**Product:** rubber track undercarriage chassis for 3.5 t machines

**Who needs it, and why**
- Small builders of drill rigs, lifts and crushers want a bare crawler base that they can set their own machine on.
- They have a hydraulic pump, but no wish to design tracks.

**Volume and price**
- 200 a year.
- A middle-priced product. Cost matters, but so does life in dirt.

**Load and travel**
- Carries 3,500 kg moving and 4,000 kg standing.
- Laden, it climbs a 25° slope and turns on the spot on firm ground.
- At least 1.5 km/h working and 2.8 km/h between jobs.
- Nominal ground pressure no more than 60 kPa, travelling laden.
- It holds still when the oil supply stops.

**Size and mass**
- At most 2,200 mm long and 1,400 mm wide, over everything.
- At least 150 mm of ground clearance between the tracks.
- No more than 800 kg.

**What it mates with**
- Upper machine: four level seats, each at least 200 x 120 mm and no higher than 400 mm. Customers drill their own patterns.
- Oil: 220 bar and 35 l/min for each side, and a 35 bar pilot line. Customers' hoses have G3/8 working ends, and G1/4 ends for pilot and drain. No electrics.
- Transport: four lashing points, 30 kN each.

**Environment and service**
- Mud, stones, rain and pressure washing.
- Wheels need no regular greasing.
- One person sets the track tension on site with what an owner has at hand: spanners, a bar and a 400 bar grease gun.
- A worn track is changed on site without taking the frame apart. Replacement tracks are a stock size.

---

**What the ground and the oil ask for**

I start with the weight. With 650 kg allowed for the chassis itself, the moving machine weighs (3,500 + 650) x 9.81 = 40.7 kN. A 25° slope takes 17.2 kN of that, and a tenth of the weight for rolling in dirt brings the pull to about 21 kN.

Turning on the spot is harder on each track. With a friction of 0.7, a 1.52 m contact length and a 0.97 m gauge, each track needs 0.7 x 40.7 x 1.52 / (4 x 0.97) = 11 kN, or about 12 with a twentieth of its 20 kN for rolling on firm ground. A ridge can also put one side's whole weight, 20 kN, on a single roller.

**Belt and stance**

A stock belt of 250 x 52.5 mm with 80 links, round a 22-tooth sprocket, fixes the wheelbase at 1,522.5 mm. Nominal pressure is 40.7 kN / (2 x 1.5225 x 0.25 m²) = 53 kPa. A 200 mm belt would give 67 kPa and fail. A 300 mm belt would give 45 kPa, which nobody asks for, with more rubber to scrub in every turn.

I set the gauge at 970 mm. Telescopic beams would let the machine widen at work, but they add slides and a cylinder, and a fixed stance already keeps within the width limit. So two plain box beams join the side frames.

One welded H-frame would save the flanges. But then a single bent side scraps everything, and the whole width has to be turned over in the weld shop. I bolt each beam end with four M16. The beam flanges are 196 mm deep and end 152 mm above the ground. At the 220 mm of the plates they bolt to, which stand over the belts, they would hang at 140.

The beams are 150 x 150 x 5 tube. With 4,000 kg standing, each pad carries 9.8 kN at 260 mm from the track's middle, so the beam sees 2.55 kN m. That is about 20 MPa, even at the hose window in the rear beam. The pads are 240 x 150 mm and overhang the beam by 45 mm front and back, so a customer can put nuts underneath.

**A side frame that opens for its wheels**

The frame is 200 mm wide and 230 mm deep, in 6 mm S355. A single channel with legs that deep would strike the punch of an ordinary press brake. Two angles, welded along the top, avoid that, and the idler's rails can be welded to each wall while it is still open. At 200 machines a year, laser-cut and welded plate needs only jigs.

The rubber's steel horns run down the middle of the frame, so the plates that cross it keep a lane for them. The end plate has an arch 128 mm wide and 143 mm above the floor. A stone can lift the belt about 42 mm before it meets the plate's legs. The horn tips are then at 119 mm, still 24 mm short of the arch.

**Rollers that keep their own oil**

Greased bushes would need a gun every day. Instead, each roller and idler holds oil between two bimetal bushes, closed by floating face seals. Five bottom rollers a side, 203 mm apart, run on the horns' flat tops. One carrier roller halves the upper span.

With 20 kN on one roller, the bushes see 20,000 / (2 x 30 x 34) = 10 MPa, where such bushes are rated for 50 or more. The 30 mm shaft of 42CrMo4 bends to about 230 MPa, which it bears once hardened and tempered to a yield point of 750.

The process follows the count. The 2,000 bottom shells a year are forged in C45. The 400 carrier shells are turned from bar. Sprocket and idler are cast in 42CrMo4, with a thin web and a thicker rim, and hardened where the track wears them.

**Drive**

I buy the drive complete: a two-speed piston motor, 24 or 14 cm³ a turn, a brake and a 1:53.9 planetary reducer. At 220 bar and 90 % efficiency it stalls at about 4,050 N m. On a pitch radius of 184 mm that is 22 kN a track. At the rated 3,300 N m both tracks together pull 36 kN, against the slope's 21. The spot turn needs 2.2 kN m a side.

With 35 l/min the sprocket turns at 27 or 46 rpm, or 1.9 and 3.2 km/h before leakage. The brake is closed by springs and lifted by oil. On the slope it must hold about 1.6 kN m at each sprocket.

**Tension, and a stone in the sprocket**

A tension screw would rust in mud, so a grease cylinder pushes the idler forward, with 75 mm of travel. A stone between belt and wheel needs somewhere to go, so a spring sits between cylinder and idler.

The idler feels both runs of the belt, so a laden spot turn presses it back with about 25 kN. The spring's preload has to be above that, or the track goes slack and can climb off. A 25 mm bar coiled to 125 mm gives 442 N/mm. Fitted 58 mm short of its free length, it holds 25.6 kN. After 30 mm of recoil it holds 38.9 kN, above the 36 kN of rated torque astern. But 25.6 against an estimated 25 is a gap smaller than the spring's own tolerance, so the preload isn't shown to be enough. The turn's load has to be measured, and a longer spring wound for more preload, before release.

A stall astern gives about 45 kN. A tube then stops the spring, and the load passes through the grease at 45,000 / 1,963 mm² = 230 bar to a 20 mm bulkhead. Taken as a strip clamped between the walls, the bulkhead sees about 145 MPa.

A 400 bar gun can drive the piston onto its gland with 79 kN. The gland's M56 thread takes that at a little over 60 MPa of shear, where even sand-cast phosphor bronze yields at about 75.

The idler's slide blocks run between rails welded inside the walls. Because the frame is open there, a forked plate ties the lower rails together, so both walls share a side load.

**Hoses**

Four hoses a side leave the motor, pass a slot in the end plate, run inside the frame above the rollers and turn into the rear beam. They end at a plate under each rear pad, facing forward. The only joint on the way is at the motor, behind a cover with three screws.

That cover is folded in a step. Between the belts the motor housing ends 152 mm above the ground, and only over the belt does it reach down round the drive's two lowest screws, which sit below 150. With the cover off, a key reaches them all.

**Building and servicing it**

Each side frame is welded and painted. Then the tensioner slides in from the front, followed by rollers, drive and sprocket. The beams go between the sides, and the hoses are fed in from the beam's windows. Each track is then hooked over its sprocket and levered over the idler, and the covers go on last.

To change a track, the grease valve behind the outer cover is slackened. The idler can go back 35 mm from its working place, against the 15 mm that its flange reaches between the horns.

**Check against the brief**

- Payload: 3,500 kg moving is met for roller bushes, roller shafts and drive torque. The belt's own load rating is to be confirmed with its supplier. With 4,000 kg standing I estimate 85 MPa at most in the welded frame, to be tested.
- Slope and spot turn: met on torque, 36 kN against 21, and 3.3 kN m against 2.2. That the spring keeps the track tight in the turn is still to be shown.
- Speed: 1.9 and 3.2 km/h against 1.5 and 2.8, met if leakage takes less than an eighth. Leakage is to be tested.
- Ground pressure: 53 kPa, or 55 if the chassis comes out at 730 kg or even the full 800, against 60, met.
- Holding without oil: to be tested with the drive's own brake.
- Length: 1,983 mm, or 2,023 with the adjuster right out, of 2,200 allowed, met. Width: 1,242 mm over the lashing saddles, or 1,390 with the rings held straight out, of 1,400, met.
- Ground clearance: 152 mm as drawn, against 150. Welding tolerance and the squeeze of the laden rubber can use up those 2 mm, so it isn't shown yet. Both have to be worked out, and the lower edges raised to suit. The beam flanges, motor housings and end plates all end there between the belts, and what hangs lower stands over the belts. At full depth the housings and the end plates would leave 95 mm. The motors' valve blocks reach down only to 230 - 59 = 171 mm. The beams clear 175 mm, as does a strip 630 mm wide down the middle.
- Mass: to be tested. I used 650 kg above, but adding up the plate points to about 730. The first one gets weighed.
- Seats: 240 x 150 mm at 340 mm, against 200 x 120 and at most 400, met. They are drawn level; how far welding tilts them is to be measured. The plates that the beams bolt to stand 20 mm above the pads, the motor housings 25 and the tracks 120, so a deck wider than the 646 mm between the housings may need spacers.
- Oil connections: G3/8 and G1/4, met, with nothing electric.
- Lashing: I estimate 230 MPa at 30 kN, to be pull-tested.
- Mud and washing: seals and covers are to be tested.
- No regular greasing, tension by one person, track change on site: met by layout. The grease valve's cover has two M8 hexagon-head screws, which a 13 mm spanner turns, since socket screws would need a 6 mm hex key, which the brief doesn't list. The time for a track change is to be tested.
- Price: not costed.

The weakest spot is the open fork round the idler. With 7 kN sideways on one wall, I estimate 300 MPa at the corners of the openings, close to what S355 bears. That gets strain gauges on the first frame. Turning repeats the load, so the corners' fatigue life also has to be worked out before release, with wider radii or thicker walls if it falls short.

design.py (build123d, millimetres) builds the pieces and their assembly, and ends with product, the parts list, where each made piece names the folder of its shop programs. Its other words: bodies: what moves as one, the first standing still; joins: how the copies of a body hold; joints: a tree, each at 0 in the pose drawn; flexible: thin and springy; stops: copies that meet at the end of a range; couples: gears, screws, belts and cables; springs: their two ends; cables: drawn only; order: each copy with the way it comes from, and how far; show: about six seconds of the product at work; carries: the load of its use; yearly: how many are made in a year; spec: the ratings, loads, sizes and flows of such a product; drives: what moves each axis; tools: tool points with their payload. Part 1 of 3:

FILE: design.py
"""Rubber track undercarriage, 3.5 t: two tracks on welded side frames, joined by two bolted box beams."""
import math

from build123d import *


def polar(r, angle):
    return r * math.cos(math.radians(angle)), r * math.sin(math.radians(angle))


# x runs from the drives to the idlers; "out" is measured from a track's middle plane, away from the machine.
SIDES = (-1, 1)  # right, left
GAUGE = 970
AXIS_Z = 230  # sprocket and idler; also the radius over the lugs

# Track, stock size 250 x 52.5 x 80; radii are those round the sprocket
TRACK_W, LINK, LINKS, TEETH = 250, 52.5, 80, 22
PITCH_R = TEETH * LINK / (2 * math.pi)
WHEELBASE = (LINKS - TEETH) * LINK / 2
SPROCKET_X = -753
IDLER_X = SPROCKET_X + WHEELBASE
FIRST_CORE = 12  # along the upper run from the top of the sprocket
BELT_IN_R, BELT_EDGE_R, BELT_SIDE_R, BELT_OUT_R = 177, 186, 196, 207
BELT_FLAT, TREAD_IN, TREAD_OUT, CROWN = 70, 22, 110, 4
LUG_FLANK = 30
RIB_PITCH, RIB_GROOVE = 11, 2.4
MOULD_SEAM, SEAM_CORE = 1.2, 5  # the mould's joint crosses the tread over this core
CORE_R, CORE_D = 179, 18
HORN_R, HORN_AT, HORN_FOOT, HORN_TOP = 153, 37.5, (48, 41), (40, 34)
WINDOW, WINDOW_MOUTH = (33, 32), (22, 14)

# Side frame
FRAME_W, WALL_T = 200, 6
BEND_R = 14  # S355 of this thickness cracks in a sharper bend
FRAME_TOP, FRAME_LOW, FRAME_REAR, FRAME_FRONT = 326, 96, -503, 843
FRAME_IN = FRAME_W / 2 - WALL_T
NOSE = ((450, FRAME_LOW), (805, 132), (FRAME_FRONT, 172))
LOBE_R = 32
SEAM_OUT = 35  # two angles welded along the top, since the brake can't close so deep a channel
IDLER_CUT_X, IDLER_CUT_R, LEDGE = 574, 20, 38
IDLER_SLOT_X, IDLER_SLOT_W = 552, 46  # with the adjuster right in and the spring on its stop, the idler still clears cut and slot by 5
CARRIER_X, CARRIER_Z, CARRIER_CUT, EAR_Z, EAR_W, EAR_TOP = 7, 345, 148, 304, 136, 378
ROLLERS, ROLLER_PITCH, ROLLER_Z = 5, 203, 120
ROLLER_XS = [(k - ROLLERS // 2) * ROLLER_PITCH for k in range(ROLLERS)]
AXLE_HOLE = 15.5
ACCESS_X, ACCESS_Z, ACCESS, ACCESS_SCREW, COVER_T = -8, 246, (150, 110), 44, 3
ACCESS_WINDOW = (116, 62)
END_T, END_HEEL, END_TOP, END_OUT, END_IN = 20, 152, 330, 103, -163  # between the belts, end plate and motor housing end at END_HEEL
ARCH_W, ARCH_TOP, ARCH_R = 128, 143, 12  # over the horns: a stone lifts the belt against the walls before they can reach it
END_WINDOW, END_WINDOW_AT = (88, 110), (24, 238)  # a hand hole for the hoses
BULKHEAD_T, BULKHEAD_LOW, CORNER_CLIP = 20, 184, 15
BULKHEAD_X = CARRIER_X - CARRIER_CUT / 2  # its front face
RIB_LOW, RIB_HOLE = 160, 136  # one rib ties each lashing ring to a beam seat
FRONT_RIB_T, FRONT_RIB_LOW = 12, ARCH_TOP  # it leads the outer wall's load round the spring, and clears the horns as the arch does
RAIL, RAIL_FROM, RAIL_TO, RAIL_LEAD, RAIL_PLAY = (30, 15), 460, 835, 30, 1  # the play allows for welding
FORK_TIE_L, FORK_TIE_T, FORK_ARM_L, FORK_ARM_W = 76, 8, 150, (42, 10)  # joins the lower rails behind the idler, so that both walls bear its side load
DRAIN_D, DRAIN_Y = 12, 320  # drains and vents of the beams and their seats

# Motor housing
GUARD_R, GUARD_T, GUARD_SLOPE = 135, 5, 11
GUARD_L = FRAME_REAR - END_T - SPROCKET_X
GUARD_TOP_L = (GUARD_L - GUARD_R * math.sin(math.radians(GUARD_SLOPE))) / math.cos(math.radians(GUARD_SLOPE))
MOTOR_PLATE_T, MOTOR_FACE, GUARD_W, GUARD_FOOT_W = 20, -44, 95, 56  # the guard's foot ends over the belt
MOTOR_RAMP = 13  # the motor plate's lower edge rises over the inner horns to the arch
MUD_FROM, MUD_LAP, MUD_T = 70, 8, 4  # a plate shuts the housing under that ramp, but for a drain at its tip
MOTOR_BACK = MOTOR_FACE - MOTOR_PLATE_T
COVER_FACE = MOTOR_BACK - GUARD_W
TAB, TAB_T, TAB_INSET = (30, 24), 10, 22
TABS = [Rot(0, 0, angle) * Pos(reach - TAB_INSET, run) for reach, angle, run in ((GUARD_R, 200, 0), (GUARD_R, 90 - GUARD_SLOPE, -160), (GUARD_L + GUARD_T, 0, -55))]  # the last stands on the end plate

# Cross beams
BEAM_XS, BEAM_Z, BEAM, BEAM_WALL, BEAM_CORNER = (-255, 345), 250, 150, 5, 12
FLANGE, SEAT, FLANGE_T, SEAT_T, FLANGE_BOLTS = (270, 196), (270, 220), 15, 20, (230, 160)  # the flange stands between the belts, and the seat over one
FLANGE_WINDOW, SEAT_WINDOW, WINDOW_CORNER = (130, 130), (180, 126), 12
SEAT_WINDOW_Z = FRAME_TOP - WALL_T - BEND_R - 6 - SEAT_WINDOW[1] / 2  # ends under the wall's bend, so that the wall shuts it against rain
BEAM_L = GAUGE - FRAME_W - 2 * (SEAT_T + FLANGE_T)
PAD, PAD_T, PAD_Y = (240, 150), 15, 225
GUSSET_TOP, GUSSET_H, GUSSET_T = 26, 30, 10
GUSSET_FOOT, GUSSET_TOE = FRAME_W / 2 - ARCH_W / 2, 8  # it ends beside the horns' lane, so that a sagging upper run passes it

# Hoses and their ports
WORKING = (True, False, True, False)  # from below, on both sides: astern, pilot, ahead, case drain
HOSE_PITCH, UNION_STAGGER = 22, (-20, 20, -20, 20)
HOSE_ROWS = [(k - 1.5) * HOSE_PITCH for k in range(len(WORKING))]
# The motor's ports lie evenly about its pilot port, so it serves either side: the upper drain is piped, and the lower one plugged
PORT_ROWS, PORT_OUT = [(k - 1) * HOSE_PITCH for k in range(len(WORKING))], {True: -117, False: -135}
MOTOR_PORTS = [*zip(PORT_ROWS, WORKING), (-PORT_ROWS[-1], False)]
PORT_PLATE, PORT_PLATE_T, PORT_FRAME_T, PORT_WINDOW, PORT_SCREWS = (140, 124), 4, 10, (84, 98), (116, 90)
HOSE_SLOT, HOSE_SLOT_OUT = (28, 100), -79
HOSE_RUN_OUT, HOSE_RUN_X, HOSE_RUN_Z, HOSE_BEND = -45, -298, AXIS_Z + HOSE_PITCH / 2, 67  # compact hoses, which bear a bend of radius 63
HOSE_HOLE, HOSE_HOLE_CORNER, RIB_HOSE_OUT, TRIM_T, TRIM_LIP = (56, 94), 15, -50, 2, 5
G38 = dict(d=16.66, pitch=1.337, af=22, ferrule=22, hose=20, bore=9)  # ISO 228 G3/8; hose DN10 in its spiral guard
G14 = dict(d=13.16, pitch=1.337, af=19, ferrule=18, hose=16, bore=5)  # ISO 228 G1/4; hose DN6 in its spiral guard
HOSE_END_L, HOSE_TAIL_L, STUD_L, UNION_L, UNION_NUT_T = 61, 46, 12, 26, 7

# Travel drive, z outward
CASE_SPIGOT, CASE_PCD, CASE_BOLTS = 165, 192, 9  # the usual frame face of a 3.5 t final drive
HUB_D, HUB_PCD, HUB_BOLTS = 204, 232, 12  # and its sprocket face
MOTOR_BORE = CASE_SPIGOT + 0.3  # still takes the frame spigot once the housing is welded
FLANGE_DEPTH, HUB_END, DRIVE_END = 16, 102, 118
END_SCREWS, END_SCREW_R, END_SINK, END_PLUG_R, END_PLUG_SINK = 9, 94, 8, 74, 4
MODULE, RING_Z, SUN_ZS = 2, 87, (9, 21)
PLANET_ZS = [(RING_Z - z) // 2 for z in SUN_ZS]
PLANET_RS = [MODULE * (RING_Z + z) / 4 for z in SUN_ZS]
PLANET_SPANS, PLANET_PINS, MESH_GAP = ((84, 99), (46, 72)), (24, 30), 0.25
CARRIER_RATIO = -RING_Z / SUN_ZS[1]
MOTOR_RATIO = CARRIER_RATIO - (1 - CARRIER_RATIO) * RING_Z / SUN_ZS[0]
MAIN_BORE, MAIN_OD, MAIN_W, MAIN_ZS = 130, 166, 18, (-14, 12)
BLOCK_HALF, BLOCK_FACE, BLOCK_BACK, DRIVE_SEAL_Z = 59, -104, -146, -26

# Sprocket
SPROCKET_TIP_R, SPROCKET_RIM_R, SPROCKET_RIM_W, SPROCKET_WEB, DISH_CORNER = 188, 148, 26, 16, 4
POCKET_R, POCKET_FLANK = 9.5, 25
SPROCKET_TURN = 90 - math.degrees(FIRST_CORE / PITCH_R)  # a pocket meets the first core
END_SCREW_AT = [polar(END_SCREW_R, 30 - SPROCKET_TURN + 360 * k / END_SCREWS) for k in range(END_SCREWS)]
END_PLUG_AT = [polar(END_PLUG_R, angle - SPROCKET_TURN) for angle in (168, 348)]

# Rollers and idler share bushes and seals; z along the shaft from its middle
SHELL_HALF, SEAL_Z, SEAL_H, SEAL_FLOAT, SEAL_ID, SEAL_OD = 61, 62, 10, 2, 45, 58  # each ring floats clear of its floor
SEAL_FLOOR, COLLAR_FACE, COLLAR_FLOOR = SEAL_Z - SEAL_H - SEAL_FLOAT, SEAL_Z + 1, SEAL_Z + SEAL_H + SEAL_FLOAT
# Housing of a floating seal 45 x 58: a lip keeps the toric in, and the ramp behind it loads the lapped face
SEAL_LIP, LIP_LEAD, LIP_END, RAMP_D, RAMP_START, RAMP_ANGLE, SEAL_CORNER = 61, (0.5, 0.8), 1.2, 61.8, 2.8, 10, 0.8
SEAL_DEPTH = SHELL_HALF - SEAL_FLOOR
BUSH_ID, BUSH_OD, BUSH_L, BUSH_FLANGE, BUSH_WALL = 30, 34, 34, 42, 2
THRUST_Z = SEAL_FLOOR + BUSH_WALL + 0.3  # 0.3 end float a side
JOURNAL, THRUST_BORE = BUSH_ID - 0.05, BUSH_ID - 0.1  # runs with 0.05 play; thrust rings 0.05 tight
SEAT_BORE, SHOULDER_EDGE = 25, 0.5  # the journal's ends are the shoulders that the collars stop on
ROLLER_SEAT, IDLER_SEAT = SEAT_BORE + 0.04, SEAT_BORE - 0.04  # collars are pressed on; slide blocks slip on, and turn until their pins go in
O_RING, O_GROOVE, O_RING_Z = (22, 2), 2.65, 77.5  # seals a slide block on its seat, squeezed by a quarter
COLLAR_D, LEAD_IN = 70, 1
COLLAR_BACK = [(COLLAR_D / 2, COLLAR_FLOOR + 3), (21, FRAME_IN)]
HORN_DROP = AXIS_Z - HORN_R
ROLLER_TREAD_R, ROLLER_FLANGE_R = ROLLER_Z - HORN_DROP, 58
CARRIER_TREAD_R, CARRIER_FLANGE_R = AXIS_Z + HORN_R - CARRIER_Z, 53
GUIDE_ROOT, GUIDE_TIP, TREAD_HALF, SHELL_NECK_R = 17, 14, 51, 37  # half widths of the flanges, which reach 15 between the horns, 2 short of the cores
AXLE_THREAD, AXLE_DRILL, CENTRE_HOLE = 31, 38, 2
PLUG_SINK, PLUG_THREAD = 2, 14
ROLLER_SUMP_R, IDLER_SUMP_R, SUMP_HALF = 28, 23, 18  # the oil's room between the bushes
IDLER_FLANGE_R, IDLER_RIM_R, IDLER_HALF, IDLER_WEB, TREAD_CORNER = 168, 142, 47, 12, 2
IDLER_HUB_R, IDLER_CONE, IDLER_CONE_R = 40, 30, 56
IDLER_HOLE_D, IDLER_HOLE_AT = 60, [polar(100, 30 + 60 * k) for k in range(6)]
OIL_R = 49
OIL_Z = IDLER_WEB / 2 + (IDLER_CONE_R - OIL_R) / math.tan(math.radians(IDLER_CONE))

# Tensioner
TENSION_Z = 248
BLOCK, BLOCK_NOSE, BLOCK_SLOT, BLOCK_SLOT_X = (80, 30), 45, (156, 46), -120
BLOCK_OUT, BLOCK_RELIEF = COLLAR_FACE + BLOCK[1] / 2, 5  # the relief clears the rails' inner fillet welds
PIN_Z, PIN_D, PIN_L = 85, 8, 50
YOKE_X, YOKE_T, YOKE_R, YOKE_BAR, YOKE_SCREW, YOKE_HOLE = 530, 20, 40, (184, 76), 22, 24  # YOKE_X: its front face
ADJUST, RECOIL = (-35, 40), 30
# 442 N/mm. Fitted it gives 25.6 kN, more than a laden spot turn puts on the idler (25); at full recoil 38.9, more than rated torque astern does (36)
SPRING, SPRING_L = dict(wire=25, outer=125, active_coils=9, free_length=398), 340
SEAT_DISC, SEAT_DISC_T, SEAT_PILOT, SEAT_PILOT_L, SEAT_HOLE = 118, 10, SPRING["outer"] - 2 * SPRING["wire"] - 2, 15, 22
SPRING_X = YOKE_X - YOKE_T - SEAT_DISC_T - SPRING_L
SEAT_X = SPRING_X - SEAT_DISC_T
TIE_L, TIE_IN, TIE_THREAD, TIE_DRILL = 445, 30, 34, 41  # an M20 rod, screwed into the piston
M20_WASHER, M20_NUT = (21, 37, 3), (20, 30, 18)
STOP_TUBE, STOP_L = (50, 4), SPRING_L - 2 * SEAT_PILOT_L - RECOIL  # it passes over the nut, and stops on the rear seat
BARREL_OD, BARREL_BORE, BARREL_BASE, BARREL_SPIGOT, SPIGOT_L, SPIGOT_LEAD = 69, 50, 36, 25, 34, (6, 10)
BARREL_PILOT = BARREL_SPIGOT - 0.4  # its long cone finds the bulkhead's hole
FLAT_R, FLAT_L, FLAT_LEAD = 30, 25, 2.5  # a flat slides under the bulkhead's lug, and turns the valve to its window
LUG, LUG_T, LUG_THREAD, LUG_DRILL = (22, 40), 10, 14, 18
HEAD_L, ROD_D, CUP_H, CUP_Z = 30, 40, 7, 16
STEM_LEAD, BORE_LEAD = (1.5, 4), 2.75  # 20 degree cones lead the cup's lips in
PISTON_X = BULKHEAD_X + BARREL_BASE - ADJUST[0]
GLAND_Z, GLAND_D, GLAND_L = BARREL_BASE + HEAD_L + ADJUST[1] - ADJUST[0], 52, 25
GLAND_OD, GLAND_PILOT_L = GLAND_D - 0.06, 8  # centres it in the barrel
GLAND_THREAD, GLAND_PITCH, THREAD_RELIEF = 56, 1.5, 3.15  # M56 x 1.5: 60 MPa of shear when a 400 bar gun pumps the piston against it
GLAND_FLANGE, GLAND_FLANGE_T, GLAND_PIN, GLAND_PCD = 68, 10, (5, 6), 58  # holes for a pin wrench
GLAND_END = GLAND_L + GLAND_FLANGE_T
WIPER_OD, WIPER_H = 48, 7
STEM_CLIP_T, STEM_GROOVE, STEM_CLIP_Z = 1.75, (37.5, 1.85), CUP_Z - CUP_H - 1  # DIN 471 40 x 1.75
BARREL_L, BARREL_THREAD_Z = GLAND_Z + GLAND_L, GLAND_Z + GLAND_PILOT_L
VALVE_Z, VALVE_SPOT, VALVE_SEAT, VALVE_STUD, VALVE_THREAD, GREASE_WAY = 22, 28, 31, 16, 18, 8
VALVE_SEAL = (14.7, 22, 1.5)

# Lashing rings
RING_XS, RING_AT_Z, RING_OFF, RING_BAR, RING_W, RING_DROP = (-343, 318), 258, 14, 20, 64, 86
SADDLE_W, SADDLE_H = 42, 72

ON_FLOOR = (Align.CENTER, Align.CENTER, Align.MIN)
HANGING = (Align.CENTER, Align.CENTER, Align.MAX)


def half_section(points):
    """A closed outline (radius, z), ready to be revolved about Z."""
    with BuildSketch(Plane.XZ) as section:
        with BuildLine():
            Polyline(*points, close=True)
        make_face()
    return section.sketch


def both_halves(points):
    """An outline given for z > 0, followed by its mirror image."""
    return [*points, *[(r, -z) for r, z in reversed(points)]]


def blind_thread(d, pitch, thread, drill):
    """The room of a tapped blind hole that goes down from z = 0."""
    core = (d - pitch) / 2
    with BuildPart(mode=Mode.PRIVATE) as room:
        revolve(half_section([(0, 0), (d / 2, 0), (d / 2, -thread), (core, -thread), (core, -drill), (0, -drill - core * math.tan(math.radians(20)))]), Axis.Z)
    return room.part


# ---------------------------------------------------------------- track

def on_loop(s):
    """The place s along the pitch line: x the way it runs, z outward, the origin on the line of the wheels' centres."""
    half, run = divmod(s, LINKS * LINK / 2)
    place = Pos(min(run, WHEELBASE) - WHEELBASE / 2, 0, 0) * Rot(0, math.degrees(max(run - WHEELBASE, 0) / PITCH_R), 0)
    return Rot(0, 180 * half, 0) * place


def tread_lug(bent):
    """One ribbed lug of the +y row, for a straight run or bent round a wheel."""
    top, foot = AXIS_Z + 1, BELT_SIDE_R + 3
    crown = lambda y: AXIS_Z - CROWN * max(y - TREAD_IN - RIB_PITCH * 3, 0) / (TREAD_OUT - TREAD_IN - RIB_PITCH * 3)
    grooves = [(y + way * RIB_GROOVE / 2, crown(y) - 1.5 * (way == 0)) for y in range(TREAD_IN + RIB_PITCH, TREAD_OUT, RIB_PITCH) for way in (-1, 0, 1)]
    with BuildPart(mode=Mode.PRIVATE) as lug:
        for z, grow in ((top, 0), (foot, (top - foot) * math.tan(math.radians(LUG_FLANK)))):
            with BuildSketch(Plane.XY.offset(z)):
                with BuildLine():
                    Polyline((-30, 46), (-27, TREAD_IN), (28, TREAD_IN), (28, 46), (16, 62), (24, 130), (1, 130))
                    ThreePointArc((1, 130), (-19, 86), (-30, 46))
                make_face()
                if grow:
                    offset(amount=grow, kind=Kind.INTERSECTION)
        loft(ruled=True)
        with BuildSketch(Plane.YZ):
            Polygon((0, BELT_SIDE_R), (TRACK_W / 2 - 0.5, BELT_SIDE_R), (TREAD_OUT, crown(TREAD_OUT)), *grooves[::-1], (0, AXIS_Z), align=None)
        if bent:
            revolve(axis=Axis.Y, mode=Mode.INTERSECT)
        else:
            extrude(amount=LINK * 2, both=True, mode=Mode.INTERSECT)
    return lug.part


def make_track():
    """Bought: moulded round steel cords and 80 forged cores, whose horns guide it and whose middle bars the sprocket drives."""
    side = TRACK_W / 2 - (TRACK_W / 2 - TREAD_OUT) * (BELT_OUT_R - BELT_SIDE_R) / (AXIS_Z - CROWN - BELT_SIDE_R)
    half = [(BELT_FLAT, BELT_IN_R), (TRACK_W / 2 - 4, BELT_EDGE_R - 1), (TRACK_W / 2, BELT_EDGE_R + 2), (TRACK_W / 2, BELT_SIDE_R), (side, BELT_OUT_R)]
    cores = [FIRST_CORE + k * LINK for k in range(LINKS)]
    with BuildPart() as window:
        for z, size in ((BELT_IN_R - 9, WINDOW), (SPROCKET_TIP_R + 2, WINDOW), (BELT_OUT_R + 2, WINDOW_MOUTH)):
            with BuildSketch(Plane.XY.offset(z)):
                Rectangle(*size)
        loft(ruled=True)
    with BuildPart() as core:
        for y in (-HORN_AT, HORN_AT):
            for z, size in ((BELT_IN_R + 3, HORN_FOOT), (HORN_R, HORN_TOP)):
                with BuildSketch(Plane.XY.offset(z)):
                    with Locations((0, y)):
                        Rectangle(*size)
            loft(ruled=True)
        with Locations((0, 0, CORE_R)):
            Cylinder(CORE_D / 2, 2 * HORN_AT, rotation=(90, 0, 0))
    with BuildPart() as seam:
        with BuildSketch(Plane.YZ):
            edge, foot = TRACK_W / 2, TREAD_IN - (AXIS_Z - BELT_OUT_R) * math.tan(math.radians(LUG_FLANK))
            with Locations((0, BELT_EDGE_R + 3)):
                Rectangle(2 * TRACK_W, TRACK_W, align=(Align.CENTER, Align.MIN))
            with BuildSketch(mode=Mode.PRIVATE) as tread:
                Polygon((-edge, 0), (edge, 0), (edge, BELT_SIDE_R), (side, BELT_OUT_R), (-foot, BELT_OUT_R), (-TREAD_IN, AXIS_Z), (-TREAD_IN - 3 * RIB_PITCH, AXIS_Z), (-TREAD_OUT, AXIS_Z - CROWN),
                        (-edge, BELT_SIDE_R), align=None)
                offset(amount=-MOULD_SEAM, kind=Kind.INTERSECTION)
            add(tread.sketch, mode=Mode.SUBTRACT)
        extrude(amount=MOULD_SEAM / 2, both=True)
    lugs = {bent: (lug.mirror(Plane.XZ), lug) for bent in (False, True) for lug in [tread_lug(bent)]}
    with BuildPart() as track:
        with BuildSketch(Plane.YZ.offset(WHEELBASE / 2)) as section:
            Polygon(*half, *[(-y, r) for y, r in reversed(half)], align=None)
        extrude(amount=-WHEELBASE)
        revolve(section.sketch, Axis((WHEELBASE / 2, 0, 0), (0, 1, 0)), 180)
        add(track.part.rotate(Axis.Y, 180))
        add([on_loop(s + LINK / 2) * window.part for s in cores], mode=Mode.SUBTRACT)
        add([on_loop(s) * part for k, s in enumerate(cores) for part in (core.part, lugs[s % (LINKS * LINK / 2) > WHEELBASE][(k + 1) % 2])], clean=False)
        add(on_loop(cores[SEAM_CORE]) * seam.part, mode=Mode.SUBTRACT, clean=False)
    return track.part


# ---------------------------------------------------------------- side frame

def wall_face(outer, top):
    """The upright face of a frame wall in (x, z), up to the height top."""
    with BuildSketch(mode=Mode.PRIVATE) as face:
        Polygon((FRAME_REAR, FRAME_LOW), *NOSE, (FRAME_FRONT, top), (FRAME_REAR, top), align=None)
        with Locations(*[(x, ROLLER_Z) for x in ROLLER_XS]):
            Circle(LOBE_R)
            Circle(AXLE_HOLE / 2, mode=Mode.SUBTRACT)
        with Locations((CARRIER_X, EAR_Z)):
            RectangleRounded(CARRIER_CUT, FRAME_W, (CARRIER_CUT - EAR_W) / 2, align=(Align.CENTER, Align.MIN), mode=Mode.SUBTRACT)
        if outer:
            with Locations((ACCESS_X, ACCESS_Z)):
                RectangleRounded(*ACCESS_WINDOW, 15, mode=Mode.SUBTRACT)
        else:
            with Locations((HOSE_RUN_X, HOSE_RUN_Z)):
                RectangleRounded(*HOSE_HOLE, HOSE_HOLE_CORNER, mode=Mode.SUBTRACT)
            with Locations(*[(x, SEAT_WINDOW_Z - SEAT_WINDOW[1] / 2 + DRAIN_D / 3) for x in BEAM_XS]):
                Circle(DRAIN_D / 2, mode=Mode.SUBTRACT)
    return face.sketch


def idler_cut():
    """The idler's opening in the frame's top: x along the frame, y from a wall's outside."""
    with BuildSketch(mode=Mode.PRIVATE) as opening:
        with Locations((IDLER_CUT_X, LEDGE)):
            RectangleRounded(FRAME_FRONT, FRAME_W, IDLER_CUT_R, align=Align.MIN)
        with Locations((IDLER_SLOT_X, FRAME_W / 2)):
            RectangleRounded(FRAME_W, IDLER_SLOT_W, 10, align=(Align.MIN, Align.CENTER))
    return opening.sketch


def top_width(outer):
    return FRAME_W / 2 + (-SEAM_OUT if outer else SEAM_OUT)


def frame_wall(outer, hand):
    """Half of the channel: its outside lies on y = 0, and its top is folded toward hand * y."""
    width = top_width(outer)
    with BuildPart() as wall:
        with BuildSketch(Plane.YZ.offset(FRAME_REAR)) as angle:
            Polygon((0, 0), (WALL_T, 0), (WALL_T, FRAME_TOP - WALL_T), (width, FRAME_TOP - WALL_T), (width, FRAME_TOP), (0, FRAME_TOP), align=None)
            fillet(angle.vertices().sort_by_distance((0, FRAME_TOP))[0], BEND_R + WALL_T)
            fillet(angle.vertices().sort_by_distance((WALL_T, FRAME_TOP - WALL_T))[0], BEND_R)
        extrude(amount=FRAME_FRONT - FRAME_REAR)
        extrude(Plane.XZ * wall_face(outer, FRAME_TOP + 1), FRAME_W, both=True, mode=Mode.INTERSECT)
        extrude(Plane.XY.offset(FRAME_TOP) * idler_cut(), 2 * WALL_T, both=True, mode=Mode.SUBTRACT)
        if outer:
            with Locations(*[(ACCESS_X, 0, ACCESS_Z + way * ACCESS_SCREW) for way in SIDES]):
                Cylinder(9 / 2, 2 * WALL_T, rotation=(90, 0, 0), mode=Mode.SUBTRACT)
        if hand < 0:
            mirror(about=Plane.XZ, mode=Mode.REPLACE)
    return wall.part


def make_right_outer_wall():
    return frame_wall(True, 1)


def make_left_outer_wall():
    return frame_wall(True, -1)


def make_right_inner_wall():
    return frame_wall(False, -1)


def make_left_inner_wall():
    return frame_wall(False, 1)


def make_end_plate():
    """x outward, y up; the slot passes the hoses. Over the belt its lower edge lies flush with the motor guard."""
    low, arch, step = AXIS_Z - GUARD_R, ARCH_W / 2, MOTOR_BACK - GUARD_FOOT_W - COVER_T
    with BuildPart() as plate:
        with BuildSketch() as outline:
            Polygon((END_IN, END_TOP), (END_IN, END_HEEL), (step, END_HEEL), (step, low), (-arch, low), (-arch, ARCH_TOP), (arch, ARCH_TOP), (arch, low),
                    (END_OUT, low), (END_OUT, END_TOP), align=None)
            fillet(outline.vertices().filter_by(lambda v: abs(v.Y - ARCH_TOP) < 0.01), ARCH_R)
            fillet(outline.vertices().group_by(Axis.X)[0] + outline.vertices().group_by(Axis.X)[-1] + outline.vertices().sort_by_distance((step, END_HEEL))[:1], 4)
            with Locations((HOSE_SLOT_OUT, HOSE_RUN_Z)):
                SlotOverall(HOSE_SLOT[1], HOSE_SLOT[0], rotation=90, mode=Mode.SUBTRACT)
            with Locations(END_WINDOW_AT):
                RectangleRounded(*END_WINDOW, 25, mode=Mode.SUBTRACT)
        extrude(amount=END_T / 2, both=True)
    return plate.part


def web_outline(low):
    """A cross wall inside the channel, with its corners clear of the bends."""
    top = FRAME_TOP - WALL_T
    half = [(FRAME_IN, low), (FRAME_IN, top - CORNER_CLIP), (FRAME_IN - CORNER_CLIP, top)]
    return [*half, *[(-x, y) for x, y in reversed(half)]]


def make_bulkhead():
    with BuildPart() as plate:
        with BuildSketch():
            Polygon(*web_outline(BULKHEAD_LOW), align=None)
        extrude(amount=BULKHEAD_T / 2, both=True)
        with Locations((0, TENSION_Z)):
            Hole(BARREL_SPIGOT / 2)
    return plate.part


def make_barrel_lug():
    """Welded to the bulkhead over the barrel's flat; its screw goes in from above, through the carrier roller's opening."""
    with BuildPart() as lug:
        with BuildSketch() as outline:
            Rectangle(*LUG)
            fillet(outline.vertices().group_by(Axis.X)[-1], 5)
        extrude(amount=LUG_T / 2, both=True)
        Hole(9 / 2)
    return lug.part


def make_front_rib():
    """The spring passes through it; the frame's top closes its opening."""
    with BuildPart() as plate:
        with BuildSketch():
            Polygon(*web_outline(FRONT_RIB_LOW), align=None)
            with Locations((0, TENSION_Z)):
                Circle(RIB_HOLE / 2, mode=Mode.SUBTRACT)
                Rectangle(RIB_HOLE / 2, RIB_HOLE, align=(Align.CENTER, Align.MIN), mode=Mode.SUBTRACT)
        extrude(amount=FRONT_RIB_T / 2, both=True)
    return plate.part


def make_fork_tie():
    """Its tapered arms reach forward under the rails, on both sides of the idler."""
    root, tip = (FRAME_IN - width for width in FORK_ARM_W)
    with BuildPart() as tie:
        with BuildSketch() as outline:
            Polygon(*both_halves([(0, FRAME_IN), (FORK_TIE_L + FORK_ARM_L, FRAME_IN), (FORK_TIE_L + FORK_ARM_L, tip), (FORK_TIE_L, root)]), align=None)
            fillet(outline.vertices().filter_by(lambda v: abs(v.X - FORK_TIE_L) < 0.01), IDLER_CUT_R)
        extrude(amount=FORK_TIE_T / 2, both=True)
    return tie.part


def make_rear_rib():
    """The hoses pass through it."""
    with BuildPart() as plate:
        with BuildSketch():
            Polygon(*web_outline(RIB_LOW), align=None)
            with Locations((RIB_HOSE_OUT, HOSE_RUN_Z)):
                RectangleRounded(*HOSE_HOLE, HOSE_HOLE_CORNER, mode=Mode.SUBTRACT)
        extrude(amount=WALL_T / 2, both=True)
    return plate.part


def make_guide_rail():
    """Welded to the wall with a 4 mm fillet on each side. The block runs on its +z face; the mitred front end leads it in."""
    length, lead = RAIL_TO - RAIL_FROM, RAIL[1] / 2 * math.tan(math.radians(RAIL_LEAD))
    with BuildPart() as rail:
        with BuildSketch(Plane.XZ):
            Polygon((0, -RAIL[1] / 2), (length + lead, -RAIL[1] / 2), (length - lead, RAIL[1] / 2), (0, RAIL[1] / 2), align=None)
        extrude(amount=RAIL[0] / 2, both=True)
    return rail.part


def make_carrier_ear():
    with BuildPart() as ear:
        with BuildSketch():
            with BuildLine():
                arc = ThreePointArc((EAR_W / 2, 0), (0, EAR_TOP - EAR_Z), (-EAR_W / 2, 0))
                Line(arc @ 1, arc @ 0)
            make_face()
            with Locations((0, CARRIER_Z - EAR_Z)):
                Circle(AXLE_HOLE / 2, mode=Mode.SUBTRACT)
        extrude(amount=WALL_T / 2, both=True)
    return ear.part


def make_access_cover():
    with BuildPart() as cover:
        with BuildSketch():
            RectangleRounded(*ACCESS, 3)
            with GridLocations(0, 2 * ACCESS_SCREW, 1, 2):
                Circle(9 / 2, mode=Mode.SUBTRACT)
        extrude(amount=COVER_T / 2, both=True)
    return cover.part


def housing_outline(r, length, ramp=0):
    """The D of the motor housing, about the drive's axis; its lower edge rises by the angle ramp."""
    start, end = polar(r, 90 - GUARD_SLOPE), polar(r, ramp - 90)
    with BuildSketch(mode=Mode.PRIVATE) as outline:
        with BuildLine():
            ThreePointArc(start, (-r, 0), end)
            Polyline(end, (length, end[1] + (length - end[0]) * math.tan(math.radians(ramp))), (length, start[1] - (length - start[0]) * math.tan(math.radians(GUARD_SLOPE))), start)
        make_face()
    return outline.sketch


def make_mud_plate():
    """About the drive's axis; it stands on the guard's lower leg and laps the back of the motor plate."""
    with BuildPart() as plate:
        with BuildSketch():
            with Locations((MUD_FROM, GUARD_T - GUARD_R)):
                Rectangle(GUARD_L - MUD_FROM, GUARD_R, align=Align.MIN)
            add(housing_outline(GUARD_R - MUD_LAP, GUARD_L, MOTOR_RAMP), mode=Mode.SUBTRACT)
        extrude(amount=MUD_T / 2, both=True)
    return plate.part


def make_motor_plate():
    with BuildPart() as plate:
        extrude(housing_outline(GUARD_R, GUARD_L, MOTOR_RAMP), MOTOR_PLATE_T / 2, both=True)
        Hole(MOTOR_BORE / 2)
        chamfer(plate.edges().filter_by(GeomType.CIRCLE).filter_by(lambda e: e.radius < GUARD_R - 1), LEAD_IN)
        with PolarLocations(CASE_PCD / 2, CASE_BOLTS, 180):
            Hole(13.5 / 2)
    return plate.part


def motor_guard(side):
    """About the drive's axis; its blank is cut back beside the foot, where the cover's fold passes under the motor."""
    with BuildPart() as guard:
        with BuildSketch():
            with BuildLine():
                ends = []
                for r in (GUARD_R, GUARD_R - GUARD_T):
                    start = polar(r, 90 - GUARD_SLOPE)
                    ThreePointArc(start, (-r, 0), (0, -r))
                    ends.append((PolarLine(start, GUARD_TOP_L, -GUARD_SLOPE) @ 1, Line((0, -r), (GUARD_L, -r)) @ 1))
                for outside, inside in zip(*ends):
                    Line(outside, inside)
            make_face()
        extrude(amount=GUARD_W / 2, both=True)
        with Locations((0, END_HEEL - AXIS_Z + 2 * COVER_T + 1, side * GUARD_W / 2)):
            Box(4 * GUARD_R, GUARD_R, 2 * (GUARD_W - GUARD_FOOT_W), align=(Align.CENTER, Align.MAX, Align.CENTER), mode=Mode.SUBTRACT)
    return guard.part


def make_right_motor_guard():
    return motor_guard(-1)


def make_left_motor_guard():
    return motor_guard(1)


def make_cover_tab():
    """Its +x end is welded to the guard or the end plate; behind the access cover it is welded flat on the wall."""
    with BuildPart() as tab:
        with BuildSketch() as outline:
            with Locations((TAB_INSET - GUARD_T, 0)):
                Rectangle(*TAB, align=(Align.MAX, Align.CENTER))
                Circle(GUARD_R - GUARD_T, align=(Align.MAX, Align.CENTER), mode=Mode.INTERSECT)
            fillet(outline.vertices().group_by(Axis.X)[0], 5)
        extrude(amount=TAB_T / 2, both=True)
        Hole(4)  # M8
    return tab.part


def motor_cover(side):
    """About the drive's axis, with z = 0 on the guard's edge; folded under the motor and down over the belt, so that it bares the drive's lowest screws."""
    low, deep = END_HEEL - AXIS_Z, GUARD_W - GUARD_FOOT_W
    with BuildPart() as cover:
        with BuildSketch(Plane.YZ) as fold:
            Polygon(*[(y, side * z) for y, z in ((GUARD_R, 0), (GUARD_R, COVER_T), (low, COVER_T), (low, COVER_T - deep), (-GUARD_R, COVER_T - deep), (-GUARD_R, -deep),
                                                 (low + COVER_T, -deep), (low + COVER_T, 0))], align=None)
            for y, z, r in ((low, COVER_T, 2 * COVER_T), (low + COVER_T, -deep, 2 * COVER_T), (low + COVER_T, 0, COVER_T), (low, COVER_T - deep, COVER_T)):
                fillet(fold.vertices().sort_by_distance((y, side * z))[0], r)
        extrude(amount=GUARD_L, both=True)
        extrude(housing_outline(GUARD_R - 1, GUARD_L - 6), GUARD_W, both=True, mode=Mode.INTERSECT)
        with Locations(*TABS):
            Hole(9 / 2)
    return cover.part


def make_right_motor_cover():
    return motor_cover(-1)


def make_left_motor_cover():
    return motor_cover(1)


def flange_plate(size, thickness, window, window_z, hole):
    with BuildPart() as plate:
        with BuildSketch():
            RectangleRounded(*size, 4)
            with Locations((0, window_z - BEAM_Z)):
                RectangleRounded(*window, WINDOW_CORNER, mode=Mode.SUBTRACT)
        extrude(amount=thickness / 2, both=True)
        with GridLocations(*FLANGE_BOLTS, 2, 2):
            Hole(hole / 2)
    return plate.part


def make_beam_seat():
    """Welded to the wall all round."""
    return flange_plate(SEAT, SEAT_T, SEAT_WINDOW, SEAT_WINDOW_Z, 16)  # M16


def make_seat_gusset():
    with BuildPart() as gusset:
        with BuildSketch():
            Polygon((0, 0), (GUSSET_FOOT, 0), (GUSSET_FOOT, GUSSET_TOE), (GUSSET_TOP, GUSSET_H), (0, GUSSET_H), align=None)
        extrude(amount=GUSSET_T / 2, both=True)
    return gusset.part


# ---------------------------------------------------------------- cross beams

def make_beam_flange():
    return flange_plate(FLANGE, FLANGE_T, FLANGE_WINDOW, BEAM_Z, 17.5)


def beam_tube(ports):
    with BuildPart() as tube:
        with BuildSketch(Plane.XZ):
            RectangleRounded(BEAM, BEAM, BEAM_CORNER)
            RectangleRounded(BEAM - 2 * BEAM_WALL, BEAM - 2 * BEAM_WALL, BEAM_CORNER - BEAM_WALL, mode=Mode.SUBTRACT)
        extrude(amount=BEAM_L / 2, both=True)
        with Locations(*[(0, side * DRAIN_Y, -BEAM / 2) for side in SIDES]):
            Cylinder(DRAIN_D / 2, BEAM_WALL, align=ON_FLOOR, mode=Mode.SUBTRACT)
        if ports:  # a window under each pad
            with BuildSketch(Plane.YZ.offset(BEAM / 2)):
                with GridLocations(2 * PAD_Y, 0, 2, 1):
                    RectangleRounded(*PORT_WINDOW, WINDOW_CORNER)
            extrude(amount=-BEAM_WALL, mode=Mode.SUBTRACT)
    return tube.part


def make_front_beam():
    return beam_tube(False)


def make_rear_beam():
    return beam_tube(True)


def make_mounting_pad():
    with BuildPart() as pad:
        with BuildSketch():
            RectangleRounded(*PAD, 3)
        extrude(amount=PAD_T / 2, both=True)
    return pad.part


def make_port_frame():
    """Welded round the beam's window, to give the screws a thread of full length."""
    with BuildPart() as frame:
        with BuildSketch():
            RectangleRounded(*PORT_PLATE, 8)
            RectangleRounded(*PORT_WINDOW, WINDOW_CORNER, mode=Mode.SUBTRACT)
        extrude(amount=PORT_FRAME_T / 2, both=True)
        with GridLocations(*PORT_SCREWS, 2, 2):
            Hole(4)  # M8
    return frame.part


def union_plate(hexagons):
    with BuildPart() as plate:
        with BuildSketch():
            RectangleRounded(*PORT_PLATE, 8)
            with GridLocations(*PORT_SCREWS, 2, 2):
                Circle(9 / 2, mode=Mode.SUBTRACT)
            for x, y, working in zip(UNION_STAGGER, HOSE_ROWS, WORKING):
                with Locations((x, y)):
                    if hexagons:
                        RegularPolygon((G38 if working else G14)["af"] / 2 + 0.25, 6, major_radius=False, mode=Mode.SUBTRACT)
                    else:
                        Circle((17 if working else 13.5) / 2, mode=Mode.SUBTRACT)
        extrude(amount=PORT_PLATE_T / 2, both=True)
    return plate.part


def make_port_plate():
    return union_plate(False)


def make_union_keeper():
    """Lies under the port plate, and holds the unions' hexagons against the spanner."""
    return union_plate(True)


# ---------------------------------------------------------------- sprocket, rollers, idler

def sprocket_outline():
    """Round pockets for the track's core bars, with straight flanks; one pocket lies on +x."""
    lean = math.radians(POCKET_FLANK)
    foot = Vector(CORE_R - POCKET_R * math.sin(lean), POCKET_R * math.cos(lean))
    way = Vector(math.cos(lean), math.sin(lean))
    tip = foot + way * (math.sqrt(foot.dot(way) ** 2 + SPROCKET_TIP_R ** 2 - foot.dot(foot)) - foot.dot(way))
    with BuildSketch(mode=Mode.PRIVATE) as outline:
        with BuildLine():
            for k in range(TEETH):
                at = lambda x, y, turn=k: Vector(x, y).rotate(Axis.Z, turn * 360 / TEETH)
                Line(at(tip.X, -tip.Y), at(foot.X, -foot.Y))
                ThreePointArc(at(foot.X, -foot.Y), at(CORE_R - POCKET_R, 0), at(foot.X, foot.Y))
                Line(at(foot.X, foot.Y), at(tip.X, tip.Y))
                ThreePointArc(at(tip.X, tip.Y), at(SPROCKET_TIP_R, 0, k + 0.5), at(tip.X, -tip.Y, k + 1))
        make_face()
    return outline.sketch


def make_sprocket():
    with BuildPart() as sprocket:
        extrude(sprocket_outline(), SPROCKET_RIM_W / 2, both=True)
        with BuildSketch(Plane.XZ) as dish:
            with Locations((0, SPROCKET_WEB / 2)):
                Rectangle(SPROCKET_RIM_R, SPROCKET_RIM_W, align=Align.MIN)
            fillet(dish.vertices().group_by(Axis.X)[-1].sort_by(Axis.Y)[0], DISH_CORNER)
            mirror(about=Plane.XZ)
        revolve(axis=Axis.Z, mode=Mode.SUBTRACT)
        Hole(HUB_D / 2)  # H8, on the drive's hub
        chamfer(sprocket.edges().filter_by(GeomType.CIRCLE).filter_by(lambda e: abs(e.radius - HUB_D / 2) < 0.01), LEAD_IN)
        with PolarLocations(HUB_PCD / 2, HUB_BOLTS):
            Hole(13.5 / 2)
    return sprocket.part


def ramp_r(depth):
    return RAMP_D / 2 - (depth - RAMP_START) * math.tan(math.radians(RAMP_ANGLE))


def seal_seat(face, way):
    """From the face at that z, the given way along z: lead-in, lip, and the ramp down to the floor."""
    lip = SEAL_LIP / 2
    return [(r, face + way * depth) for r, depth in ((lip + LIP_LEAD[0], 0), (lip, LIP_LEAD[1]), (lip, LIP_END), (RAMP_D / 2, RAMP_START), (ramp_r(SEAL_DEPTH), SEAL_DEPTH))]


BUSH_SEAT = [(BUSH_OD / 2 + LEAD_IN, SEAL_FLOOR), (BUSH_OD / 2, SEAL_FLOOR - LEAD_IN)]


def hub_inside(sump_r):
    """From the oil's room out to the end face."""
    return [(sump_r, SUMP_HALF), (BUSH_OD / 2, SUMP_HALF), *BUSH_SEAT[::-1], *seal_seat(SHELL_HALF, -1)[::-1]]


def seal_corners(section):
    return section.vertices().filter_by(lambda v: abs(v.X - ramp_r(SEAL_DEPTH)) < 0.01)


def shell_outside(tread_r, flange_r):
    """From the end face to the middle flange."""
    return [(SHELL_NECK_R - LEAD_IN, SHELL_HALF), (SHELL_NECK_R, SHELL_HALF - LEAD_IN), (SHELL_NECK_R, TREAD_HALF + 4), (tread_r, TREAD_HALF), (tread_r, GUIDE_ROOT), (flange_r, GUIDE_TIP)]


def roller_shell(tread_r, flange_r):
    with BuildPart() as shell:
        with BuildSketch(Plane.XZ) as section:
            Polygon(*both_halves([*hub_inside(ROLLER_SUMP_R), *shell_outside(tread_r, flange_r)]), align=None)
            fillet(seal_corners(section), SEAL_CORNER)
        revolve(axis=Axis.Z)
        with Locations(Plane.YZ.offset(flange_r)):  # the oil filler, M10 x 1
            Cylinder(5, PLUG_THREAD, align=HANGING, mode=Mode.SUBTRACT)
            Cylinder(4.5, flange_r, align=HANGING, mode=Mode.SUBTRACT)
    return shell.part


def make_bottom_roller():
    return roller_shell(ROLLER_TREAD_R, ROLLER_FLANGE_R)


def make_carrier_roller():
    return roller_shell(CARRIER_TREAD_R, CARRIER_FLANGE_R)


def shaft_outside(half, seat):
    """From the end along the seat, up the shoulder and onto the journal."""
    return [(seat / 2 - LEAD_IN, half), (seat / 2, half - LEAD_IN), (seat / 2, COLLAR_FLOOR), (JOURNAL / 2 - SHOULDER_EDGE, COLLAR_FLOOR), (JOURNAL / 2, COLLAR_FLOOR - SHOULDER_EDGE)]


def make_roller_shaft():
    with BuildPart() as shaft:
        revolve(half_section(both_halves([(0, FRAME_IN), *shaft_outside(FRAME_IN, ROLLER_SEAT)])), Axis.Z)
        with Locations(*[end * Pos(0, 0, FRAME_IN) for end in ENDS]):
            add(blind_thread(14, 2, AXLE_THREAD, AXLE_DRILL), mode=Mode.SUBTRACT)
    return shaft.part


def make_idler_shaft():
    half = COLLAR_FACE + BLOCK[1]
    with BuildPart() as shaft:
        with BuildSketch(Plane.XZ):
            Polygon(*both_halves([(0, half - CENTRE_HOLE), (CENTRE_HOLE, half), *shaft_outside(half, IDLER_SEAT)]), align=None)
            with Locations((O_RING[0] / 2, O_RING_Z), (O_RING[0] / 2, -O_RING_Z)):
                Rectangle(O_RING[1], O_GROOVE, align=(Align.MIN, Align.CENTER), mode=Mode.SUBTRACT)
        revolve(axis=Axis.Z)
        with Locations((0, 0, PIN_Z), (0, 0, -PIN_Z)):
            Cylinder(PIN_D / 2, BUSH_OD, rotation=(90, 0, 0), mode=Mode.SUBTRACT)
    return shaft.part


COLLAR_BORE = [(SEAT_BORE / 2 + SHOULDER_EDGE, COLLAR_FLOOR), (SEAT_BORE / 2, COLLAR_FLOOR + SHOULDER_EDGE), (SEAT_BORE / 2, FRAME_IN)]


def make_roller_collar():
    """Houses the fixed seal ring; its floor stops on the shaft's shoulder and backs the thrust ring."""
    with BuildPart() as collar:
        with BuildSketch(Plane.XZ) as section:
            Polygon((COLLAR_D / 2, COLLAR_FACE), *COLLAR_BACK, *COLLAR_BORE[::-1], *seal_seat(COLLAR_FACE, 1)[::-1], align=None)
            fillet(seal_corners(section), SEAL_CORNER)
        revolve(axis=Axis.Z)
    return collar.part


def make_thrust_ring():
    """Pressed on the journal's end, flush with the shoulder; the bush's flange runs against it."""
    with BuildPart() as ring:
        with Locations((0, 0, THRUST_Z)):
            Cylinder(BUSH_FLANGE / 2, COLLAR_FLOOR - THRUST_Z, align=ON_FLOOR)
            Hole(THRUST_BORE / 2)
        chamfer(ring.edges().filter_by(GeomType.CIRCLE), 0.5)
    return ring.part


def idler_hub():
    """From the end of the hub down its cone to the web."""
    rise = (IDLER_CONE_R - IDLER_HUB_R - 1) / math.tan(math.radians(IDLER_CONE))
    return [(IDLER_HUB_R, SHELL_HALF), (IDLER_HUB_R + 1, IDLER_WEB / 2 + rise), (IDLER_CONE_R, IDLER_WEB / 2)]


def idler_web_corners(section):
    return section.vertices().filter_by(lambda v: abs(abs(v.Y) - IDLER_WEB / 2) < 0.01)


OIL_PORT = Pos(OIL_R, 0, OIL_Z) * Rot(0, 90 - IDLER_CONE, 0)  # square to the hub's cone


def make_idler():
    rim = [(IDLER_RIM_R - 3, IDLER_WEB / 2), (IDLER_RIM_R, IDLER_HALF), (HORN_R, IDLER_HALF), (HORN_R, GUIDE_ROOT - 1), (IDLER_FLANGE_R, GUIDE_ROOT - 1)]
    with BuildPart() as idler:
        with BuildSketch(Plane.XZ) as section:
            Polygon(*both_halves([*hub_inside(IDLER_SUMP_R), *idler_hub(), *rim]), align=None)
            fillet(idler_web_corners(section), 6)
            fillet(seal_corners(section), SEAL_CORNER)
            fillet(section.vertices().filter_by(lambda v: abs(v.X - HORN_R) < 0.01 and abs(v.Y) < GUIDE_ROOT), TREAD_CORNER)
            chamfer(section.vertices().group_by(Axis.X)[-1], 3)
        revolve(axis=Axis.Z)
        with Locations(*IDLER_HOLE_AT):
            Hole(IDLER_HOLE_D / 2)
        with Locations(OIL_PORT * Pos(0, 0, 1)):  # the oil filler, M10 x 1
            Cylinder(5, PLUG_THREAD + 1, align=HANGING, mode=Mode.SUBTRACT)
            Cylinder(4.5, 45, align=HANGING, mode=Mode.SUBTRACT)
    return idler.part


# ---------------------------------------------------------------- tensioner

def make_slide_block():
    """About the idler's axis, z as on its shaft."""
    tail = YOKE_X - IDLER_X
    with BuildPart() as block:
        with BuildSketch(Plane.XY.offset(COLLAR_FACE)):
            with Locations((tail, 0)):
                Rectangle(BLOCK_NOSE - tail, BLOCK[0], align=(Align.MIN, Align.CENTER))
            with Locations((BLOCK_SLOT_X, 0)):
                SlotOverall(*BLOCK_SLOT, mode=Mode.SUBTRACT)
        extrude(amount=BLOCK[1])
        chamfer(block.edges().group_by(Axis.Z)[-1].filter_by(lambda e: abs(abs(e.center().Y) - BLOCK[0] / 2) < 0.01), BLOCK_RELIEF)
        with BuildSketch(Plane.XZ) as housing:
            Polygon((0, COLLAR_FACE), *seal_seat(COLLAR_FACE, 1), (SEAT_BORE / 2 + LEAD_IN, COLLAR_FLOOR), (SEAT_BORE / 2, COLLAR_FLOOR + LEAD_IN), (SEAT_BORE / 2, FRAME_IN), (0, FRAME_IN), align=None)
            fillet(seal_corners(housing), SEAL_CORNER)
        revolve(axis=Axis.Z, mode=Mode.SUBTRACT)
        with Locations((0, 0, PIN_Z)):
            Cylinder(PIN_D / 2, BLOCK[0], rotation=(90, 0, 0), mode=Mode.SUBTRACT)
        with Locations(*[Pos(tail, way * YOKE_SCREW, BLOCK_OUT) * Rot(0, -90, 0) for way in SIDES]):
            add(blind_thread(12, 1.75, 24, 30), mode=Mode.SUBTRACT)
    return block.part


def make_yoke_plate():
    """About the spring's axis; its bar lies at the height of the slide blocks."""
    drop = AXIS_Z - TENSION_Z
    with BuildPart() as plate:
        with BuildSketch():
            Circle(YOKE_R)
            with Locations((0, drop)):
                RectangleRounded(*YOKE_BAR, 8)
        extrude(amount=YOKE_T / 2, both=True)
        Hole(YOKE_HOLE / 2)
        with Locations((0, drop)):
            with GridLocations(2 * BLOCK_OUT, 2 * YOKE_SCREW, 2, 2):
                Hole(13.5 / 2)
    return plate.part


def make_stop_tube():
    with BuildPart() as tube:
        Cylinder(STOP_TUBE[0] / 2, STOP_L, align=ON_FLOOR)
        Hole(STOP_TUBE[0] / 2 - STOP_TUBE[1])
    return tube.part


def make_recoil_spring():
    """The room that its coils take, at the fitted length; both ends are closed and ground."""
    with BuildPart() as spring:
        Cylinder(SPRING["outer"] / 2, SPRING_L, align=ON_FLOOR)
        Hole(SPRING["outer"] / 2 - SPRING["wire"])
    return spring.part


# From the pilot's end to the back of the disc
SEAT_OUTSIDE = [(SEAT_PILOT / 2 - 2, SEAT_DISC_T + SEAT_PILOT_L), (SEAT_PILOT / 2, SEAT_DISC_T + SEAT_PILOT_L - 2), (SEAT_PILOT / 2, SEAT_DISC_T), (SEAT_DISC / 2 - LEAD_IN, SEAT_DISC_T),
                (SEAT_DISC / 2, SEAT_DISC_T - LEAD_IN), (SEAT_DISC / 2, 0)]


def make_spring_seat():
    """Its pilot centres the spring. A nut clamps the rear one on the piston; the front one is welded to the yoke."""
    with BuildPart() as seat:
        revolve(half_section([(0, 0), (0, SEAT_DISC_T + SEAT_PILOT_L), *SEAT_OUTSIDE]), Axis.Z)
        Hole(SEAT_HOLE / 2)
    return seat.part


BARREL_FOOT = [(BARREL_PILOT / 2 - SPIGOT_LEAD[0], -SPIGOT_L), (BARREL_PILOT / 2, SPIGOT_LEAD[1] - SPIGOT_L), (BARREL_PILOT / 2, 0), (BARREL_OD / 2 - LEAD_IN, 0), (BARREL_OD / 2, LEAD_IN)]

def make_grease_barrel():
    """z = 0 lies on the bulkhead; the valve's port points along +x. It has two flats, so that it serves either side."""
    rim, bore, mouth, thread, relief = BARREL_OD / 2, BARREL_BORE / 2, GLAND_D / 2, GLAND_THREAD / 2, BARREL_THREAD_Z - THREAD_RELIEF
    with BuildPart() as barrel:
        revolve(half_section([(0, -SPIGOT_L), *BARREL_FOOT, (rim, BARREL_L - LEAD_IN), (rim - LEAD_IN, BARREL_L), (thread + 0.3, BARREL_L), (thread, BARREL_L - 0.3), (thread, BARREL_THREAD_Z),
                              (thread + 0.2, BARREL_THREAD_Z), (thread + 0.2, relief), (mouth + 0.5, relief), (mouth, relief - 0.5), (mouth, GLAND_Z), (bore, GLAND_Z - BORE_LEAD), (bore, BARREL_BASE),
                              (0, BARREL_BASE)]), Axis.Z)
        with BuildSketch(Plane.YZ):
            Polygon((FLAT_R, FLAT_L), (FLAT_R, FLAT_LEAD / math.tan(math.radians(30))), (FLAT_R - FLAT_LEAD, 0), (BARREL_OD, 0), (BARREL_OD, FLAT_L), align=None)
            mirror(about=Plane.YZ)
        extrude(amount=rim, both=True, mode=Mode.SUBTRACT)
        with Locations((0, 0, VALVE_Z)):
            Cylinder(GREASE_WAY / 2, BARREL_BASE, align=ON_FLOOR, mode=Mode.SUBTRACT)
        with Locations(Pos(VALVE_SEAT, 0, VALVE_Z) * Rot(0, 90, 0)):
            Cylinder(VALVE_SPOT / 2, BARREL_OD, align=ON_FLOOR, mode=Mode.SUBTRACT)
            add(blind_thread(14, 1.5, VALVE_THREAD, VALVE_SEAT + 4), mode=Mode.SUBTRACT)
        with Locations(*[Pos(0, way * FLAT_R, LUG[0] / 2) * Rot(-90 * way, 0, 0) for way in SIDES]):
            add(blind_thread(8, 1.25, LUG_THREAD, LUG_DRILL), mode=Mode.SUBTRACT)
    return barrel.part


PISTON_HEAD, PISTON_ROD = BARREL_BORE - 0.1, ROD_D - 0.08  # play in barrel and gland
PISTON_L = SEAT_X - PISTON_X


def make_piston():
    """The cup slips over the stem behind the head, and a circlip keeps it there."""
    head, rod, stem, clip = PISTON_HEAD / 2, PISTON_ROD / 2, ROD_D / 2, STEM_CLIP_Z - STEM_GROOVE[1]
    with BuildPart() as piston:
        revolve(half_section([(0, 0), (stem - STEM_LEAD[0], 0), (stem, STEM_LEAD[1]), (stem, clip), (STEM_GROOVE[0] / 2, clip), (STEM_GROOVE[0] / 2, STEM_CLIP_Z), (stem, STEM_CLIP_Z), (stem, CUP_Z),
                              (head, CUP_Z), (head, HEAD_L), (rod, HEAD_L), (rod, PISTON_L - LEAD_IN), (rod - LEAD_IN, PISTON_L), (0, PISTON_L)]), Axis.Z)
        with Locations((0, 0, PISTON_L)):
            add(blind_thread(20, 2.5, TIE_THREAD, TIE_DRILL), mode=Mode.SUBTRACT)
    return piston.part


GLAND_EDGE, GLAND_NECK = 0.4, GLAND_THREAD - 2.4
GLAND_NOSE = [(GLAND_OD / 2 - GLAND_EDGE, 0), (GLAND_OD / 2, GLAND_EDGE), (GLAND_OD / 2, GLAND_PILOT_L), (GLAND_THREAD / 2 - LEAD_IN, GLAND_PILOT_L), (GLAND_THREAD / 2, GLAND_PILOT_L + LEAD_IN)]


def make_gland():
    """Screwed into the barrel up to its flange; it guides the rod, and is the piston's outer stop."""
    relief, rim = GLAND_L - THREAD_RELIEF, GLAND_FLANGE / 2
    with BuildPart() as gland:
        revolve(half_section([(0, 0), *GLAND_NOSE, (GLAND_THREAD / 2, relief), (GLAND_NECK / 2, relief), (GLAND_NECK / 2, GLAND_L), (rim, GLAND_L), (rim, GLAND_END), (0, GLAND_END)]), Axis.Z)
        with Locations((0, 0, GLAND_END)):
            CounterBoreHole(ROD_D / 2, WIPER_OD / 2, WIPER_H)
        chamfer(gland.edges().group_by(Axis.Z)[0].sort_by(SortBy.RADIUS)[:1] + gland.edges().group_by(Axis.Z)[-1], GLAND_EDGE)
        with Locations((0, 0, GLAND_END)):
            with PolarLocations(GLAND_PCD / 2, 4):
                Hole(GLAND_PIN[0] / 2, GLAND_PIN[1])
    return gland.part


# ---------------------------------------------------------------- travel drive (bought)

def gear_r(teeth):
    # Gears are drawn without teeth, just inside their pitch circles
    return MODULE * teeth / 2 - MESH_GAP


def make_drive_case():
    """Motor housing and spindle in one, with the posts of the second planets."""
    spigot, spindle, back = CASE_SPIGOT / 2 - 0.04, MAIN_BORE / 2, MOTOR_FACE + FLANGE_DEPTH
    with BuildPart() as case:
        revolve(half_section([(58, BLOCK_FACE), (76, BLOCK_FACE), (76, MOTOR_BACK), (spigot - 1, MOTOR_BACK), (spigot, MOTOR_BACK + 1), (spigot, MOTOR_FACE), (108, MOTOR_FACE), (108, back), (MAIN_OD / 2, back),
                              (MAIN_OD / 2, DRIVE_SEAL_Z - SEAL_H), (68, DRIVE_SEAL_Z - SEAL_H), (68, MAIN_ZS[0]), (spindle, MAIN_ZS[0]), (spindle, 45), (12, 45), (12, 16), (21, 16), (21, 4), (48, 4), (48, -66), (58, -66)]), Axis.Z)
        with Locations((0, 0, MOTOR_FACE)):
            with PolarLocations(CASE_PCD / 2, CASE_BOLTS, 180):
                Cylinder(6, FLANGE_DEPTH, align=ON_FLOOR, mode=Mode.SUBTRACT)
        with Locations((0, 0, 45)):
            with PolarLocations(PLANET_RS[1], 3):
                Cylinder(PLANET_PINS[1] / 2, PLANET_SPANS[1][1] - 44, align=ON_FLOOR)
    return case.part


def make_valve_block():
    """Valve plate, counterbalance and two-speed valves; its five ports look along +x."""
    with BuildPart() as block:
        with BuildSketch(Plane.XY.offset(BLOCK_BACK)):
            Rectangle(2 * BLOCK_HALF, 2 * BLOCK_HALF)
            Circle(CASE_SPIGOT / 2 - 1.5, mode=Mode.INTERSECT)
        extrude(amount=BLOCK_FACE - BLOCK_BACK)
        with BuildSketch(Plane.XY.offset(BLOCK_BACK)):
            with GridLocations(92, 92, 2, 2):
                RegularPolygon(9, 6)
        extrude(amount=-7)
        with Locations((0, 0, BLOCK_FACE)):
            Cylinder(21, 13, align=HANGING, mode=Mode.SUBTRACT)
        for y, working in MOTOR_PORTS:
            size = G38 if working else G14
            with Locations(Pos(BLOCK_HALF, y, PORT_OUT[working]) * Rot(0, 90, 0)):
                add(blind_thread(size["d"], size["pitch"], STUD_L + 3, 30), mode=Mode.SUBTRACT)
    return block.part


def make_motor_rotor():
    """Cylinder barrel with nine pistons, on the shaft that ends as the first sun."""
    with BuildPart() as rotor:
        revolve(half_section([(0, BLOCK_FACE - 12), (9.98, BLOCK_FACE - 12), (9.98, BLOCK_FACE + 0.2), (36, BLOCK_FACE + 0.2), (36, -52), (9.98, -52), (9.98, 44), (gear_r(SUN_ZS[0]), 44),
                              (gear_r(SUN_ZS[0]), PLANET_SPANS[0][1]), (0, PLANET_SPANS[0][1])]), Axis.Z)
        with Locations((0, 0, -52)):
            with PolarLocations(25, 9):
                Cylinder(7, 16, align=ON_FLOOR)
                with Locations((0, 0, 19)):
                    Sphere(6)
    return rotor.part
